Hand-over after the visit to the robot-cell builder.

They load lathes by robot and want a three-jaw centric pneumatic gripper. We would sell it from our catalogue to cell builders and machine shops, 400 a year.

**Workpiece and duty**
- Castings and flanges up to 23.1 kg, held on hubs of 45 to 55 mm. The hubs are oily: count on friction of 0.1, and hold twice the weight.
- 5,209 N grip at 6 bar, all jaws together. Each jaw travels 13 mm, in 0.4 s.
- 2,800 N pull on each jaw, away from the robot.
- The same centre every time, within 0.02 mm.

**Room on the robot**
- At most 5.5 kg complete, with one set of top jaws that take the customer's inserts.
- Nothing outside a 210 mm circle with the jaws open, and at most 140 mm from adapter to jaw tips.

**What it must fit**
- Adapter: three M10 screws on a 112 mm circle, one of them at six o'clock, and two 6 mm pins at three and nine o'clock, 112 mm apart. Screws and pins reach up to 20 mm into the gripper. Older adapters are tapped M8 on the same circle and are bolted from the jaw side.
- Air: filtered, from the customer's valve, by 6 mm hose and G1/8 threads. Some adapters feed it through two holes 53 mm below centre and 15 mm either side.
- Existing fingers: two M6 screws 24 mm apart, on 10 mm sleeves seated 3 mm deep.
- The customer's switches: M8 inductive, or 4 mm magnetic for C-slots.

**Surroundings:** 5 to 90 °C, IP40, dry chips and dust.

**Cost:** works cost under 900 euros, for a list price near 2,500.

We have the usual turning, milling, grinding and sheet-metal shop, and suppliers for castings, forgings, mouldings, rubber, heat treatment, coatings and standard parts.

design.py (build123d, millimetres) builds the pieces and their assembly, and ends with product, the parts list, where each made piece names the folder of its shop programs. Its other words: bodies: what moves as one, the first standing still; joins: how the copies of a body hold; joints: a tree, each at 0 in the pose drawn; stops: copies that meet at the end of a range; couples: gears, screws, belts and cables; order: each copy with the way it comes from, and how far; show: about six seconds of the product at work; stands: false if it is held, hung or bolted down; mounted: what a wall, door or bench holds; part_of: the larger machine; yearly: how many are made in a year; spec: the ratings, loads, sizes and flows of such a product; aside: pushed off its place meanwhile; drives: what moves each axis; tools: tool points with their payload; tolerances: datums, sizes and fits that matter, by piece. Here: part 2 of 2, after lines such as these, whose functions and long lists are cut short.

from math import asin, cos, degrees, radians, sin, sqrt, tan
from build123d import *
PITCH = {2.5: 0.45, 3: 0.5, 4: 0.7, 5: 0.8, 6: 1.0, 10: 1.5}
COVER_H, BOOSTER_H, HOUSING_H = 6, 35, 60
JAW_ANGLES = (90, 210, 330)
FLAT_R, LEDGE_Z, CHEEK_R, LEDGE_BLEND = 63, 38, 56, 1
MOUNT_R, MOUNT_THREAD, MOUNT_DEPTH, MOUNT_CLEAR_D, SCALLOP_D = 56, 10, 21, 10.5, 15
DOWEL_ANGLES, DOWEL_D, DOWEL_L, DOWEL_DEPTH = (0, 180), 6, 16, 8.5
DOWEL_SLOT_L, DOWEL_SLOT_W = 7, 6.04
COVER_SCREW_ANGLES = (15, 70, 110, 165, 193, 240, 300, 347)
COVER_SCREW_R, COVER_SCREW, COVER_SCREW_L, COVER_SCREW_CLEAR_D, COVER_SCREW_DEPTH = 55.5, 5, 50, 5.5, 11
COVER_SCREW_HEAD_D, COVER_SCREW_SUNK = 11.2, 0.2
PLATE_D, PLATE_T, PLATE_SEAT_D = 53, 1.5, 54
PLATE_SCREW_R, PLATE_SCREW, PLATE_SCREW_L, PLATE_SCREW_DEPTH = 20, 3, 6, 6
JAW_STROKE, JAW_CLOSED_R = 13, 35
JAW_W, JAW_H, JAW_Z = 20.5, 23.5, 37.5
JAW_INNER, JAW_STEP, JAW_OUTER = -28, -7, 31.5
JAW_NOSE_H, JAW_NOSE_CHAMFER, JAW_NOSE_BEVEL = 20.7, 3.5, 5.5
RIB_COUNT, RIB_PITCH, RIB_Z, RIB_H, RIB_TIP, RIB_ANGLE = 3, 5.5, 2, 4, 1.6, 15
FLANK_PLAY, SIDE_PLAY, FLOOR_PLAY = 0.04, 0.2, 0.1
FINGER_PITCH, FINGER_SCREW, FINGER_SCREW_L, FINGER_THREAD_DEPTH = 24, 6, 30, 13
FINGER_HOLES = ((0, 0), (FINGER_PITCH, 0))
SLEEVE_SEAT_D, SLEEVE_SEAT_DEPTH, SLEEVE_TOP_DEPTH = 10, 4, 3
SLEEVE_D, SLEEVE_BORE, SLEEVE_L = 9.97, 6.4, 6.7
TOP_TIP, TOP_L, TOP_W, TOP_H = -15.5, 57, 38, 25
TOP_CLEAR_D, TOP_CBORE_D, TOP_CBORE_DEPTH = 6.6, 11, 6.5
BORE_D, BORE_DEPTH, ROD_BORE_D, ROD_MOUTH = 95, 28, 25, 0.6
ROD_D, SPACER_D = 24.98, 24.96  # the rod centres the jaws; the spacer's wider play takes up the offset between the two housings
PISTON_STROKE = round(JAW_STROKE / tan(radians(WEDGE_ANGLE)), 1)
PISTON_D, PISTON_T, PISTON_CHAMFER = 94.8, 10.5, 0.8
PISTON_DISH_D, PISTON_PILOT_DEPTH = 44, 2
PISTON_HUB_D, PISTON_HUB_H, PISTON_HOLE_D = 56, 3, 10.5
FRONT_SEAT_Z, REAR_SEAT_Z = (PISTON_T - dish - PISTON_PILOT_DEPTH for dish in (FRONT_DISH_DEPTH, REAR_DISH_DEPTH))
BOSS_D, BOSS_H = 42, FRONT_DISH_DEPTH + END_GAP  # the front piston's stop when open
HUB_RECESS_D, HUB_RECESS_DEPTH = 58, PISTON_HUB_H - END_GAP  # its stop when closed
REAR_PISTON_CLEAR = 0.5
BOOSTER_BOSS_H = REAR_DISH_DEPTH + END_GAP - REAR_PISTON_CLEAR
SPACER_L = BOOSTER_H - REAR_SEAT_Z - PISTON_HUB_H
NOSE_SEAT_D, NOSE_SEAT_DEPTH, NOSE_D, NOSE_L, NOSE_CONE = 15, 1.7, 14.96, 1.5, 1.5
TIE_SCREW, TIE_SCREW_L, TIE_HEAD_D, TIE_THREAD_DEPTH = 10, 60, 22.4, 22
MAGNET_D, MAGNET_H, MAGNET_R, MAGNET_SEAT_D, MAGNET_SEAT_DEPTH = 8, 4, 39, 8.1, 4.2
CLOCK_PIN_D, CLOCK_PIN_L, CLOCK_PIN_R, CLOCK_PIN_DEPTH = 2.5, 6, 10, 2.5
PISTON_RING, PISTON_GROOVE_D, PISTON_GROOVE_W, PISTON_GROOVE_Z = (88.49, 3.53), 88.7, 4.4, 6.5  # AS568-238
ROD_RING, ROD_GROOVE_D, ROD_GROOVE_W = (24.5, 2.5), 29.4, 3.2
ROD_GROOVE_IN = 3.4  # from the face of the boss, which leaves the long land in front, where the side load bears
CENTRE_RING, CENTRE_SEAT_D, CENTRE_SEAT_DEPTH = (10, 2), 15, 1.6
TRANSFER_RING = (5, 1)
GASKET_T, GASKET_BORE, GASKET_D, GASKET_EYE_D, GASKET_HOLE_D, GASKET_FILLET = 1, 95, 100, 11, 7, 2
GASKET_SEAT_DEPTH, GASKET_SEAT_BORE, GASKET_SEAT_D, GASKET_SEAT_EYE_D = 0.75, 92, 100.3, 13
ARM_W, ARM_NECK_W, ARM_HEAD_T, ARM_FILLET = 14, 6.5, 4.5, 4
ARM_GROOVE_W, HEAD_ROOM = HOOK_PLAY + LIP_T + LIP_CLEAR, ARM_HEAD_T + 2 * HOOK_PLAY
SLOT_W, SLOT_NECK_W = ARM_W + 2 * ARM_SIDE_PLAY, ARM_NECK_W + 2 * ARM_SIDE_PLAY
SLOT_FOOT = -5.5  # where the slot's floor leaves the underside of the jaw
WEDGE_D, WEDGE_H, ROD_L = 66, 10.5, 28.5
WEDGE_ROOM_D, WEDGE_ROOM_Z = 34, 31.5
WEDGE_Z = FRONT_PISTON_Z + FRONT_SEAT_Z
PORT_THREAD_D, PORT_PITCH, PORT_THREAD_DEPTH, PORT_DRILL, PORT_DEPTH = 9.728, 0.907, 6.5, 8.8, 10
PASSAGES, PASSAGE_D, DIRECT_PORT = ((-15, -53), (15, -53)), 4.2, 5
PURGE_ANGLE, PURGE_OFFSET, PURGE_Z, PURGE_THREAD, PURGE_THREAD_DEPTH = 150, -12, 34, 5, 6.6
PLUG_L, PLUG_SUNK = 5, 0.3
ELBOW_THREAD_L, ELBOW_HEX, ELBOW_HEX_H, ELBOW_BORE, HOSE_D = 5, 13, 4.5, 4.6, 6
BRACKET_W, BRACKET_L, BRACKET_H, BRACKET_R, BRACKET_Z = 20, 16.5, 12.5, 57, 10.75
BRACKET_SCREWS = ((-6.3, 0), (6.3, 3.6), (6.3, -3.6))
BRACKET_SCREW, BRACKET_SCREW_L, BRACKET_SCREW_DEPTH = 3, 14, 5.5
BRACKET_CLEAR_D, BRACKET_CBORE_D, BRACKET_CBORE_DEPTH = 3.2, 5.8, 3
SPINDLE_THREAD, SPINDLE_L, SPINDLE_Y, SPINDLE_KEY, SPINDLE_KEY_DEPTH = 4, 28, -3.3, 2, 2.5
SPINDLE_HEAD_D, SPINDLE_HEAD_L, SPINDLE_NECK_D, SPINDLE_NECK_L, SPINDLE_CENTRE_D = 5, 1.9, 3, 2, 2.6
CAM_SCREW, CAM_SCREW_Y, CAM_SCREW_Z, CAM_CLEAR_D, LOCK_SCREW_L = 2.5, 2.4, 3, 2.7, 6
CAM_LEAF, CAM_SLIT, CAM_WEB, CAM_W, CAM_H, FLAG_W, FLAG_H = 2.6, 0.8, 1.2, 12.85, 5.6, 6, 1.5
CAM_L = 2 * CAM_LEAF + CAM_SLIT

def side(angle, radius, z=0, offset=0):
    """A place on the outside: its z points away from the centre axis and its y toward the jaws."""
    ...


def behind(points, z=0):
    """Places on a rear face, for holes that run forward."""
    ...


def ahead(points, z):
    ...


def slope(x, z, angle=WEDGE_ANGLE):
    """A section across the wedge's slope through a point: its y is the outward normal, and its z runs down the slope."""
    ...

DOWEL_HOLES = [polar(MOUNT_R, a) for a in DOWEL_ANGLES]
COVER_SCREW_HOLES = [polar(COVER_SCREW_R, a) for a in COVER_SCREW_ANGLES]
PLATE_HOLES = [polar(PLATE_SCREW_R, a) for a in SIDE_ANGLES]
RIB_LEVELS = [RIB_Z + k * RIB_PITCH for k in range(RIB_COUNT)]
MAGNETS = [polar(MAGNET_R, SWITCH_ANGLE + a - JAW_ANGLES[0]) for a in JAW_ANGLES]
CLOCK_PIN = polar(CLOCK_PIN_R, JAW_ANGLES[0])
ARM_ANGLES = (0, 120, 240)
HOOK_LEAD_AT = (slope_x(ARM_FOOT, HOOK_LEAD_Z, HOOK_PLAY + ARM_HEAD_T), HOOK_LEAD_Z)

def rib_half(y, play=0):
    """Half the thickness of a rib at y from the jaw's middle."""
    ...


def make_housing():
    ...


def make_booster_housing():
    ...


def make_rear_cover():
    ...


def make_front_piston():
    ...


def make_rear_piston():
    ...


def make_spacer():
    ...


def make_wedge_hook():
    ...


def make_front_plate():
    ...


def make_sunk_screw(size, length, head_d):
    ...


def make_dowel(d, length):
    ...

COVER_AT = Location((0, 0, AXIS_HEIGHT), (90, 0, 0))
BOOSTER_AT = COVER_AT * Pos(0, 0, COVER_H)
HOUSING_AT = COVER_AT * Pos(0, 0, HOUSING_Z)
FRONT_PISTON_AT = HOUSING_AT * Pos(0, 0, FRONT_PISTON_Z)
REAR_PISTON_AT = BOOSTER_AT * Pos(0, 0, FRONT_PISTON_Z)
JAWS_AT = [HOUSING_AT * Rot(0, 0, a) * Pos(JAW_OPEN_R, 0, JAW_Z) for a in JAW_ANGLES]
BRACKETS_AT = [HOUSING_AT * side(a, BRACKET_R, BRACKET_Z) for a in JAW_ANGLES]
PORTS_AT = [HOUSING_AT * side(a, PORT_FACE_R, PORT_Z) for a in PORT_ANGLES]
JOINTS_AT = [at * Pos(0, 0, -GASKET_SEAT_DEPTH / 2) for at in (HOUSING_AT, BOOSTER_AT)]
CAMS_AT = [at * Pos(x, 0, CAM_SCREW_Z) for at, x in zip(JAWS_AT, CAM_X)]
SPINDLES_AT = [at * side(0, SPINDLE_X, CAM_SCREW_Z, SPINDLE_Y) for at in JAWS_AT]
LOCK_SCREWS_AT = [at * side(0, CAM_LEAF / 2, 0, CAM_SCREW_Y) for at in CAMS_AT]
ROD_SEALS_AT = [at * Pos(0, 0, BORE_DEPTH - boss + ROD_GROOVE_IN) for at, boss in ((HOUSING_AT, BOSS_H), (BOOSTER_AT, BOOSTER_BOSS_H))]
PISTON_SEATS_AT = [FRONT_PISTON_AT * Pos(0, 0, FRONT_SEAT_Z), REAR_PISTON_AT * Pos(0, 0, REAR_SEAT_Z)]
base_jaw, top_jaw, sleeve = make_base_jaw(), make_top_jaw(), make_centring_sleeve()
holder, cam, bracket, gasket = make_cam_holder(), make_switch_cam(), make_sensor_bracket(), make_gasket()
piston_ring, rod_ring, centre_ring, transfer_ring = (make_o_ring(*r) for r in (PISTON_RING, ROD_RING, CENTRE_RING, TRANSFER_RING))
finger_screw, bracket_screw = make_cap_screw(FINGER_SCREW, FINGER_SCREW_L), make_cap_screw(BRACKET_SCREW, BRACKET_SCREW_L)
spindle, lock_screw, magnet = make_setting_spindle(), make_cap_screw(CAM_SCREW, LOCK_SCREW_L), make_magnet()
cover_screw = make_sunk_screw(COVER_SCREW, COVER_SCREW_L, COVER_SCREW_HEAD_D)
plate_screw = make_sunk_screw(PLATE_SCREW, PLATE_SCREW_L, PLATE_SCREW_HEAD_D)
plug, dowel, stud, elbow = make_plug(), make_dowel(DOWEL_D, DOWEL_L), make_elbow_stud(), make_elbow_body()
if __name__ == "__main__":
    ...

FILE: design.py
    assembly = Compound(children=[
        HOUSING_AT * make_housing(),  # Housing-1
        BOOSTER_AT * make_booster_housing(),  # Booster housing-1
        COVER_AT * make_rear_cover(),  # Rear cover-1
        HOUSING_AT * Pos(0, 0, HOUSING_H - PLATE_T) * make_front_plate(),  # Front plate-1
        HOUSING_AT * Location((0, 0, WEDGE_Z), (0, 0, JAW_ANGLES[0])) * make_wedge_hook(),  # Wedge hook-1
        FRONT_PISTON_AT * make_front_piston(),  # Front piston-1
        REAR_PISTON_AT * make_rear_piston(),  # Rear piston-1
        PISTON_SEATS_AT[1] * make_spacer(),  # Spacer-1
        REAR_PISTON_AT * behind([(0, 0)], -PISTON_HUB_H)[0] * make_sunk_screw(TIE_SCREW, TIE_SCREW_L, TIE_HEAD_D),  # Tie screw, thread lock-1
        *[FRONT_PISTON_AT * place * magnet for place in ahead(MAGNETS, PISTON_T - MAGNET_SEAT_DEPTH)],  # Piston magnet
        PISTON_SEATS_AT[0] * Pos(*CLOCK_PIN, -CLOCK_PIN_DEPTH) * make_dowel(CLOCK_PIN_D, CLOCK_PIN_L),  # Clocking pin-1
        *[at * Pos(0, 0, PISTON_GROOVE_Z) * piston_ring for at in (FRONT_PISTON_AT, REAR_PISTON_AT)],  # Piston seal
        *[at * Pos(0, 0, CENTRE_SEAT_DEPTH / 2) * centre_ring for at in PISTON_SEATS_AT],  # Centre seal
        *[at * rod_ring for at in ROD_SEALS_AT],  # Rod seal
        *[at * Pos(0, 0, -GASKET_T / 2) * gasket for at in JOINTS_AT],  # Gasket
        *[at * Pos(x, y) * transfer_ring for at in JOINTS_AT for x, y in PASSAGES],  # Transfer seal
        *[HOUSING_AT * place * dowel for place in ahead(DOWEL_HOLES, -DOWEL_L / 2)],  # Dowel
        *[COVER_AT * place * cover_screw for place in behind(COVER_SCREW_HOLES, COVER_SCREW_SUNK)],  # Cover screw
        *[COVER_AT * place * plug for place in behind(PASSAGES, PLUG_SUNK)],  # Sealed port plug
        HOUSING_AT * side(PURGE_ANGLE, FLAT_R - PLUG_SUNK, PURGE_Z, PURGE_OFFSET) * plug,  # Sealed port plug-3
        *[HOUSING_AT * place * plate_screw for place in ahead(PLATE_HOLES, HOUSING_H)],  # Plate screw
        *[at * bracket for at in BRACKETS_AT],  # Sensor bracket
        *[at * place * bracket_screw for at in BRACKETS_AT for place in ahead(BRACKET_SCREWS, BRACKET_H - BRACKET_CBORE_DEPTH)],  # Bracket screw
        *[at * stud for at in PORTS_AT],  # Elbow stud
        *[at * elbow for at in PORTS_AT],  # Elbow fitting
        *[at * base_jaw for at in JAWS_AT],  # Base jaw
        *[at * holder for at in JAWS_AT],  # Cam holder
        *[at * cam for at in CAMS_AT],  # Switch cam
        *[at * spindle for at in SPINDLES_AT],  # Setting spindle
        *[at * lock_screw for at in LOCK_SCREWS_AT],  # Lock screw
        *[at * place * sleeve for at in JAWS_AT for place in ahead(FINGER_HOLES, JAW_H - SLEEVE_SEAT_DEPTH)],  # Centring sleeve
        *[at * Pos(0, 0, JAW_H) * top_jaw for at in JAWS_AT],  # Top jaw
        *[at * place * finger_screw for at in JAWS_AT for place in ahead(FINGER_HOLES, JAW_H + TOP_H - TOP_CBORE_DEPTH)],  # Top screw
    ])


def point(place, x=0, y=0, z=0):
    return [round(v, 3) for v in (place * Pos(x, y, z)).position]


def way(place, x=0, y=0, z=0):
    return [round(v, 6) for v in (place * Pos(x, y, z)).position - place.position]


def copies(name, count, first=1):
    return [f"{name}-{k}" for k in range(first, first + count)]


def pair(name, jaw):
    return copies(name, 2, 2 * jaw - 1)


def ring(size):
    return {"bought": "ORING %gx%g" % size, "material": "rubber NBR", "finish": "black rubber"}


def thread(male, d, start, end):
    return {"male": male, "d": d, "pitch": PITCH[d], "from": start, "to": end}


def put(names, direction, travel):
    return {"put": names, "from": direction, "travel": travel}


def jaw_slide(k):
    """The base jaw with its cam: what is slid into the guide as one."""
    return [f"Base jaw-{k}", f"Cam holder-{k}", f"Switch cam-{k}", f"Setting spindle-{k}", f"Lock screw-{k}"]


def fit(at, size, **more):
    """A round face with its limits."""
    return {"at": [round(v, 3) for v in at], "size": size, **more}


def level(at, place):
    """A plane face, and how far it may lie off."""
    return {"at": [round(v, 3) for v in at], "place": place}


def flanks(place, play, band):
    """The twelve flanks of a jaw's ribs or of its guide."""
    y = JAW_W / 2 + RIB_H * 3 / 4
    return [level(point(place, FINGER_PITCH / 2, across * y, z + up * rib_half(y, play)), band) for z in RIB_LEVELS for across in (-1, 1) for up in (-1, 1)]


def hook_faces(place, floor, hook):
    """The face that opens a jaw, and the two that close it."""
    y = (ARM_W + SLOT_NECK_W) / 4
    return [level(point(place, across * y, -depth, -WEDGE_H), 0.01) for across, depth in ((0, floor), (-1, hook), (1, hook))]


def cylinder_limits(boss_h, rod_fit):
    boss_z = BORE_DEPTH - boss_h
    return [fit((BORE_D / 2, 0, BORE_DEPTH / 2), "H8", position=0.03, ra=0.4), fit((ROD_BORE_D / 2, 0, BORE_DEPTH + 1), rod_fit, ra=0.4),
            fit((ROD_GROOVE_D / 2, 0, boss_z + ROD_GROOVE_IN), "H9", ra=1.6), level((BOSS_D / 2 - 2, 0, boss_z), STACK)]


def piston_limits(seat_z, *more):
    return {"general": GENERAL, "datums": [[-CLOCK_PIN_R, 0, seat_z], [ROD_BORE_D / 2, 0, seat_z + 1]],
            "features": [fit((PISTON_D / 2, 0, 2), "h8", position=0.03), fit((PISTON_GROOVE_D / 2, 0, PISTON_GROOVE_Z), "h8", ra=1.6),
                         fit((ROD_BORE_D / 2, 0, seat_z + 1), "H7"), level((BOSS_D / 2 - 2, 0, seat_z + PISTON_PILOT_DEPTH), STACK),
                         level((PISTON_HUB_D / 2 - 2, 0, -PISTON_HUB_H), STACK), *more]}


GENERAL, STACK = "ISO 2768-mK", 0.05  # each length in the piston stack; six in a row use 0.3 of its 0.5 end clearances
FRONT, REAR = way(COVER_AT, z=1), way(COVER_AT, z=-1)
JAWS = list(enumerate(JAWS_AT, 1))
BAR = 6
CLOSING_FORCE = round(BAR / 10 * 3.1416 / 4 * (2 * BORE_D ** 2 - ROD_D ** 2 - SPACER_D ** 2), -1)
OPENING_FORCE = round(BAR / 10 * 3.1416 / 4 * (2 * BORE_D ** 2 - SPACER_D ** 2), -1)
GRIP_FORCE = 5209  # all three jaws together, closing
JAW_AXIAL_LOAD, STROKE_SECONDS = 2800, 0.4
ANODISED, BLACK_ANODISED = "#9d9888 anodised aluminium", "#34363a anodised aluminium"
ELBOW = "push-in elbow fitting G1/8 for 6 mm hose, with sealing ring"

product = {
    "name": "Three-jaw centric pneumatic gripper",
    "yearly": 400,
    "pieces": {
        "Housing": {"folder": "housing", "material": "aluminium 7075-T6", "finish": ANODISED},
        "Booster housing": {"folder": "booster_housing", "material": "aluminium 7075-T6", "finish": ANODISED},
        "Rear cover": {"folder": "rear_cover", "material": "aluminium 7075-T6", "finish": ANODISED},
        "Front plate": {"folder": "front_plate", "material": "stainless steel 304", "finish": "stainless steel"},
        "Wedge hook": {"folder": "wedge_hook", "material": "case-hardening steel 16MnCr5", "finish": "steel"},
        "Front piston": {"folder": "front_piston", "material": "aluminium 7075-T6", "finish": ANODISED},
        "Rear piston": {"folder": "rear_piston", "material": "aluminium 7075-T6", "finish": ANODISED},
        "Spacer": {"folder": "spacer", "material": "steel C45", "finish": "steel"},
        "Base jaw": {"folder": "base_jaw", "material": "case-hardening steel 16MnCr5", "finish": "blackened steel"},
        "Top jaw": {"folder": "top_jaw", "material": "case-hardening steel 16MnCr5", "finish": "#948e88 steel"},
        "Centring sleeve": {"folder": "centring_sleeve", "material": "free-cutting steel 11SMnPb30", "finish": "blackened steel"},
        "Cam holder": {"folder": "cam_holder", "material": "aluminium 6061-T6", "finish": BLACK_ANODISED},
        "Switch cam": {"folder": "switch_cam", "material": "free-cutting steel 11SMnPb30", "finish": "zinc steel",
                       "threads": [thread(False, SPINDLE_THREAD, [CAM_LEAF / 2, SPINDLE_Y, 0], [CAM_LEAF / 2 - CAM_L, SPINDLE_Y, 0])]},
        "Setting spindle": {"folder": "setting_spindle", "material": "free-cutting steel 11SMnPb30", "finish": "zinc steel",
                            "threads": [thread(True, SPINDLE_THREAD, [0, 0, SPINDLE_L], [0, 0, SPINDLE_HEAD_L + SPINDLE_NECK_L])]},
        "Sensor bracket": {"folder": "sensor_bracket", "material": "aluminium 6061-T6", "finish": BLACK_ANODISED},
        "Gasket": {"folder": "gasket", "material": "rubber NBR", "finish": "black rubber"},
        "Piston seal": ring(PISTON_RING),
        "Rod seal": ring(ROD_RING),
        "Centre seal": ring(CENTRE_RING),
        "Transfer seal": ring(TRANSFER_RING),
        "Piston magnet": {"bought": f"MAGNET {MAGNET_D}x{MAGNET_H}"},  # a grade for 120 C, magnetised along its axis
        "Dowel": {"bought": f"ISO2338 {DOWEL_D}x{DOWEL_L}"},
        "Clocking pin": {"bought": f"ISO2338 {CLOCK_PIN_D}x{CLOCK_PIN_L}"},
        "Tie screw, thread lock": {"bought": f"ISO10642 M{TIE_SCREW}x{TIE_SCREW_L}", "finish": "blackened steel"},
        "Cover screw": {"bought": f"ISO10642 M{COVER_SCREW}x{COVER_SCREW_L}"},
        "Top screw": {"bought": f"ISO4762 M{FINGER_SCREW}x{FINGER_SCREW_L}", "finish": "blackened steel"},
        "Bracket screw": {"bought": f"ISO4762 M{BRACKET_SCREW}x{BRACKET_SCREW_L}", "finish": "stainless steel"},
        "Lock screw": {"bought": f"ISO4762 M{CAM_SCREW}x{LOCK_SCREW_L}"},
        "Sealed port plug": {"bought": f"ISO4026 M{DIRECT_PORT}x{PLUG_L}"},
        "Plate screw": {"bought": f"countersunk socket screw DIN 7991 M{PLATE_SCREW}x{PLATE_SCREW_L}", "material": "stainless steel 304",
                        "finish": "stainless steel", "grams": 0.4,
                        "threads": [thread(True, PLATE_SCREW, [0, 0, -PLATE_T], [0, 0, -PLATE_SCREW_L])]},
        # One bought fitting in two materials; its sealing ring and its swivel are not drawn
        "Elbow stud": {"bought": ELBOW, "material": "brass C360", "finish": "nickel", "grams": 7,
                       "threads": [{"male": True, "d": PORT_THREAD_D, "pitch": PORT_PITCH, "from": [0, 0, 0], "to": [0, 0, -ELBOW_THREAD_L]}]},
        "Elbow fitting": {"bought": ELBOW, "material": "PBT-GF30", "finish": "black plastic", "grams": 5},
    },
    "bodies": {
        "frame": ["Housing-1"],
        "piston stack": ["Wedge hook-1", "Front piston-1", "Rear piston-1", "Spacer-1", "Tie screw, thread lock-1", "Clocking pin-1",
                         *copies("Piston magnet", 3), *copies("Piston seal", 2), *copies("Centre seal", 2)],
        **{f"jaw {k}": [*jaw_slide(k), f"Top jaw-{k}", *pair("Centring sleeve", k), *pair("Top screw", k)] for k, _ in JAWS},
    },
    # Each glued piece sits in a seat that takes its load; the glue only keeps it from dropping out
    "joins": [*[[name, "Front piston-1", "glue"] for name in copies("Piston magnet", 3)], ["Clocking pin-1", "Front piston-1", "press"],
              *[[f"Cam holder-{k}", f"Base jaw-{k}", "glue"] for k, _ in JAWS]],
    "joints": [
        {"name": "piston", "type": "slide", "on": "frame", "moves": "piston stack", "at": point(HOUSING_AT, z=BORE_DEPTH), "axis": FRONT,
         "range": [-PISTON_STROKE, 0]},
        *[{"name": f"jaw {k}", "type": "slide", "on": "frame", "moves": f"jaw {k}", "at": point(at, z=RIB_LEVELS[1]), "axis": way(at, x=1),
           "range": [-JAW_STROKE, 0]} for k, at in JAWS],
    ],
    "stops": [{"joint": "piston", "at": 0, "between": ["Front piston-1", "Housing-1"]},
              {"joint": "piston", "at": -PISTON_STROKE, "between": ["Front piston-1", "Booster housing-1"]}],
    "couples": [{"follows": f"jaw {k}", "drive": "piston", "ratio": JAW_STROKE / PISTON_STROKE, "between": [f"Base jaw-{k}", "Wedge hook-1"]}
                for k, _ in JAWS],
    # Supply: air at 2 to 6 bar from an outside 5/2 valve. Port A feeds the rear of both pistons and opens; port B their front, and closes.
    # The gripper has no electrics of its own: switches are added by its user, in the brackets or the C-slots.
    "drives": [{"joint": "piston", "by": ["Housing-1", "Front piston-1"], "rated": CLOSING_FORCE, "peak": OPENING_FORCE,
                "speed": round(PISTON_STROKE / STROKE_SECONDS)}],
    # The three top jaws carry the workpiece between them; its centre is given on the housing
    "tools": [{"on": "Housing-1", "at": point(HOUSING_AT, z=HOUSING_H + 32), "payload_kg": 23.1}],
    # Guides, wedge and seals are greased. The plugs take thread sealant, and the fastening screws medium thread lock; the tie screw gets 49 N m
    "order": [
        {"put": ["Housing-1"]},
        put(["Rod seal-1"], REAR, 35),
        *[step for k, at in JAWS for step in (
            {"group": f"cam {k}", "steps": [
                {"put": [f"Setting spindle-{k}"]},
                put([f"Switch cam-{k}"], way(at, x=1), 30),
                put([f"Lock screw-{k}"], way(at, x=1), 25),
                put([f"Cam holder-{k}"], way(at, y=1), 15)]},
            {"group": f"slide {k}", "steps": [{"put": [f"Base jaw-{k}"]}, put([f"@cam {k}"], REAR, 15)]},
            put([f"@slide {k}"], way(at, x=1), 62))],
        # With the jaws standing out, the wedge is lowered until its rod enters the bore, 9 mm short of its place, and held there.
        # One jaw after the other is pushed in until its slot's floor stops on the arm; the lips pass under the head.
        # Lowered further, the wedge hooks the lips and draws the jaws in by itself. Given as one drop with the jaws aside
        {**put(["Wedge hook-1"], FRONT, 45), "aside": {name: way(at, x=JAW_STROKE) for k, at in JAWS for name in jaw_slide(k)}},
        put(["Centre seal-1"], REAR, 30),
        {"group": "front piston", "steps": [{"put": ["Front piston-1"]}, put(copies("Piston magnet", 3), FRONT, 10),
                                            put(["Clocking pin-1"], FRONT, 15), put(["Piston seal-1"], REAR, 15)]},
        put(["@front piston"], REAR, 35),
        put(copies("Dowel", 2), REAR, 20),
        {"group": "booster", "steps": [{"put": ["Booster housing-1"]}, put(["Rod seal-2"], FRONT, 15), put(["Gasket-1"], FRONT, 10),
                                       put(copies("Transfer seal", 2), FRONT, 10)]},
        put(["@booster"], REAR, 30),
        put(["Spacer-1"], REAR, 60),
        put(["Centre seal-2"], REAR, 30),
        {"group": "rear piston", "steps": [{"put": ["Rear piston-1"]}, put(["Piston seal-2"], REAR, 15)]},
        put(["@rear piston"], REAR, 35),
        put(["Tie screw, thread lock-1"], REAR, 80),
        {"group": "cover", "steps": [{"put": ["Rear cover-1"]}, put(["Gasket-2"], FRONT, 10), put(copies("Transfer seal", 2, 3), FRONT, 10),
                                     put(copies("Sealed port plug", 2), REAR, 10)]},
        put(["@cover"], REAR, 20),
        put(copies("Cover screw", len(COVER_SCREW_ANGLES)), REAR, 55),
        put(["Front plate-1"], FRONT, 15),
        put(copies("Plate screw", 3), FRONT, 15),
        put(["Sealed port plug-3"], way(HOUSING_AT * side(PURGE_ANGLE, 0), z=1), 15),
        *[step for k, at in enumerate(BRACKETS_AT, 1) for step in (
            put([f"Sensor bracket-{k}"], way(at, z=1), 25), put(copies("Bracket screw", 3, 3 * k - 2), way(at, z=1), 25))],
        *[put([f"Elbow stud-{k}", f"Elbow fitting-{k}"], way(at, z=1), 20) for k, at in enumerate(PORTS_AT, 1)],
        put(copies("Centring sleeve", 6), FRONT, 15),
        put(copies("Top jaw", 3), FRONT, 20),
        put(copies("Top screw", 6), FRONT, 40),
    ],
    "show": [{"move": {"piston": -PISTON_STROKE}, "seconds": 1.5}, {"move": {"piston": -PISTON_STROKE}, "seconds": 0.8},
             {"move": {"piston": 0}, "seconds": 1.5}, {"move": {"piston": 0}, "seconds": 0.6},
             {"move": {"piston": -PISTON_STROKE}, "seconds": STROKE_SECONDS}, {"move": {"piston": -PISTON_STROKE}, "seconds": 0.8},
             {"move": {"piston": 0}, "seconds": STROKE_SECONDS}],
    # All limits hold after coating and honing
    "tolerances": {
        "Housing": {"general": GENERAL, "datums": [[0, MOUNT_R - 4, 0], [ROD_BORE_D / 2, 0, BORE_DEPTH + 1], [MOUNT_R + DOWEL_D / 2, 0, DOWEL_DEPTH / 2]],
                    "features": [*cylinder_limits(BOSS_H, "H6"), *[fit((*at, DOWEL_DEPTH / 2), "H7", position=0.02) for at in DOWEL_HOLES],
                                 level((0, WEDGE_ROOM_D / 2, WEDGE_ROOM_Z), STACK), level((0, 2 - PLATE_SEAT_D / 2, HOUSING_H - PLATE_T), STACK),
                                 *[flank for a in JAW_ANGLES for flank in flanks(Rot(0, 0, a) * Pos(JAW_CLOSED_R, 0, JAW_Z), FLANK_PLAY, 0.02)]]},
        "Booster housing": {"general": GENERAL,
                            "datums": [[0, MOUNT_R - 4, BOOSTER_H], [ROD_BORE_D / 2, 0, BORE_DEPTH + 1],
                                       [MOUNT_R + DOWEL_D / 2, 0, BOOSTER_H - DOWEL_DEPTH / 2]],
                            "features": [*cylinder_limits(BOOSTER_BOSS_H, "H7"), level((0, MOUNT_R - 4, 0), STACK),
                                         level((HUB_RECESS_D / 2 - 2, 0, BOOSTER_H - HUB_RECESS_DEPTH), STACK),
                                         level((0, GASKET_D / 2 - 1, BOOSTER_H - GASKET_SEAT_DEPTH), 0.03),
                                         fit((*DOWEL_HOLES[0], BOOSTER_H - DOWEL_DEPTH / 2), "H7", position=0.02),
                                         *[level((-MOUNT_R, y, BOOSTER_H - DOWEL_DEPTH / 2), 0.015) for y in (-DOWEL_SLOT_W / 2, DOWEL_SLOT_W / 2)],
                                         *[fit((*at, DOWEL_DEPTH / 2), [0, 0.025], position=0.04) for at in DOWEL_HOLES]]},
        "Rear cover": {"general": GENERAL, "datums": [[0, MOUNT_R - 4, COVER_H]],
                       "features": [level((HUB_RECESS_D / 2 - 2, 0, COVER_H - HUB_RECESS_DEPTH - REAR_PISTON_CLEAR), STACK),
                                    level((0, GASKET_D / 2 - 1, COVER_H - GASKET_SEAT_DEPTH), 0.03)]},
        "Front piston": piston_limits(FRONT_SEAT_Z, fit((NOSE_SEAT_D / 2, 0, 1 - PISTON_HUB_H), "H8", position=0.03),
                                      fit((*CLOCK_PIN, FRONT_SEAT_Z - 1), "H7", position=0.05)),
        "Rear piston": piston_limits(REAR_SEAT_Z),
        "Spacer": {"general": GENERAL, "datums": [[CLOCK_PIN_R, 0, 0], [SPACER_D / 2, 0, SPACER_L / 2]],
                   "features": [fit((SPACER_D / 2, 0, SPACER_L / 2), "h6", ra=0.2), fit((NOSE_D / 2, 0, SPACER_L + NOSE_L / 2), "h9"),
                                level((CLOCK_PIN_R, 0, SPACER_L), STACK), level((CENTRE_SEAT_D / 2 - 1, 0, CENTRE_SEAT_DEPTH), STACK)]},
        "Wedge hook": {"general": GENERAL, "datums": [[-CLOCK_PIN_R, 0, 0], [ROD_D / 2, 0, ROD_L / 2]],
                       "features": [fit((ROD_D / 2, 0, ROD_L / 2), "h5", ra=0.2), level((0, 0, ROD_L + WEDGE_H), STACK), level((ROD_D - 5, 0, ROD_L), STACK),
                                    level((CENTRE_SEAT_D / 2 - 1, 0, CENTRE_SEAT_DEPTH), STACK),
                                    *[face for a in ARM_ANGLES
                                      for face in hook_faces(Rot(0, 0, a) * slope(*HOOK_LEAD_AT).offset(WEDGE_H / 2).location, -ARM_HEAD_T, 0)]]},
        "Base jaw": {"general": GENERAL, "datums": [[FINGER_PITCH / 2, 0, JAW_H], *[[x, SLEEVE_SEAT_D / 2, JAW_H - 2] for x, _ in FINGER_HOLES]],
                     "features": [*flanks(Location(), 0, 0.01), *hook_faces(slope(SLOT_FOOT, 0).location, 0, HEAD_ROOM),
                                  level((JAW_STEP - 5, 0, JAW_NOSE_H), STACK),
                                  *[fit((x, SLEEVE_SEAT_D / 2, JAW_H - 2), "H7", position=0.02) for x, _ in FINGER_HOLES]]},
        "Top jaw": {"general": GENERAL, "features": [fit((x, SLEEVE_SEAT_D / 2, 2), "H7", position=0.02) for x, _ in FINGER_HOLES]},
        "Centring sleeve": {"general": GENERAL, "features": [fit((SLEEVE_D / 2, 0, SLEEVE_L / 2), "h7")]},
    },
    "stands": False,
    # Three M10 screws of the robot's adapter pass through the cover into the booster housing
    "mounted": ["Rear cover-1", "Booster housing-1"],
    "part_of": "industrial robot",
    "spec": {
        "grams": 4700,
        "ip": 40,
        "celsius": [5, 90],
        "mates": [["Housing-1", "G1/8"], ["Booster housing-1", f"PCD {2 * MOUNT_R}"], ["Booster housing-1", f"M{MOUNT_THREAD}"]],
        "loads": [{"in": "Housing-1", "bar": BAR}, {"in": "Booster housing-1", "bar": BAR},
                  *[{"on": f"Top jaw-{k}", "newtons": round(GRIP_FORCE / 3), "way": way(at, x=1), "at": point(at, TOP_TIP, 0, JAW_H + TOP_H / 2)}
                    for k, at in JAWS],
                  *[{"on": f"Base jaw-{k}", "newtons": JAW_AXIAL_LOAD, "way": FRONT, "at": point(at, FINGER_PITCH / 2, 0, JAW_H)} for k, at in JAWS]],
        # One jaw, with its third of the pistons' force
        "work": [{"drive": "piston", "by": "fluid", "out": "jaw 1", "travel": JAW_STROKE, "newtons": round(GRIP_FORCE / 3), "rated": CLOSING_FORCE / 3}],
        "flows": [{"of": "air", "bar": BAR, "in": point(port, z=-ELBOW_THREAD_L), "out": point(cylinder, BORE_D / 3, 0, BORE_DEPTH / 2),
                   "open": {"piston": stroke}, "bore": 3}
                  for port, stroke in zip(PORTS_AT, (0, -PISTON_STROKE)) for cylinder in (HOUSING_AT, BOOSTER_AT)],
    },
}
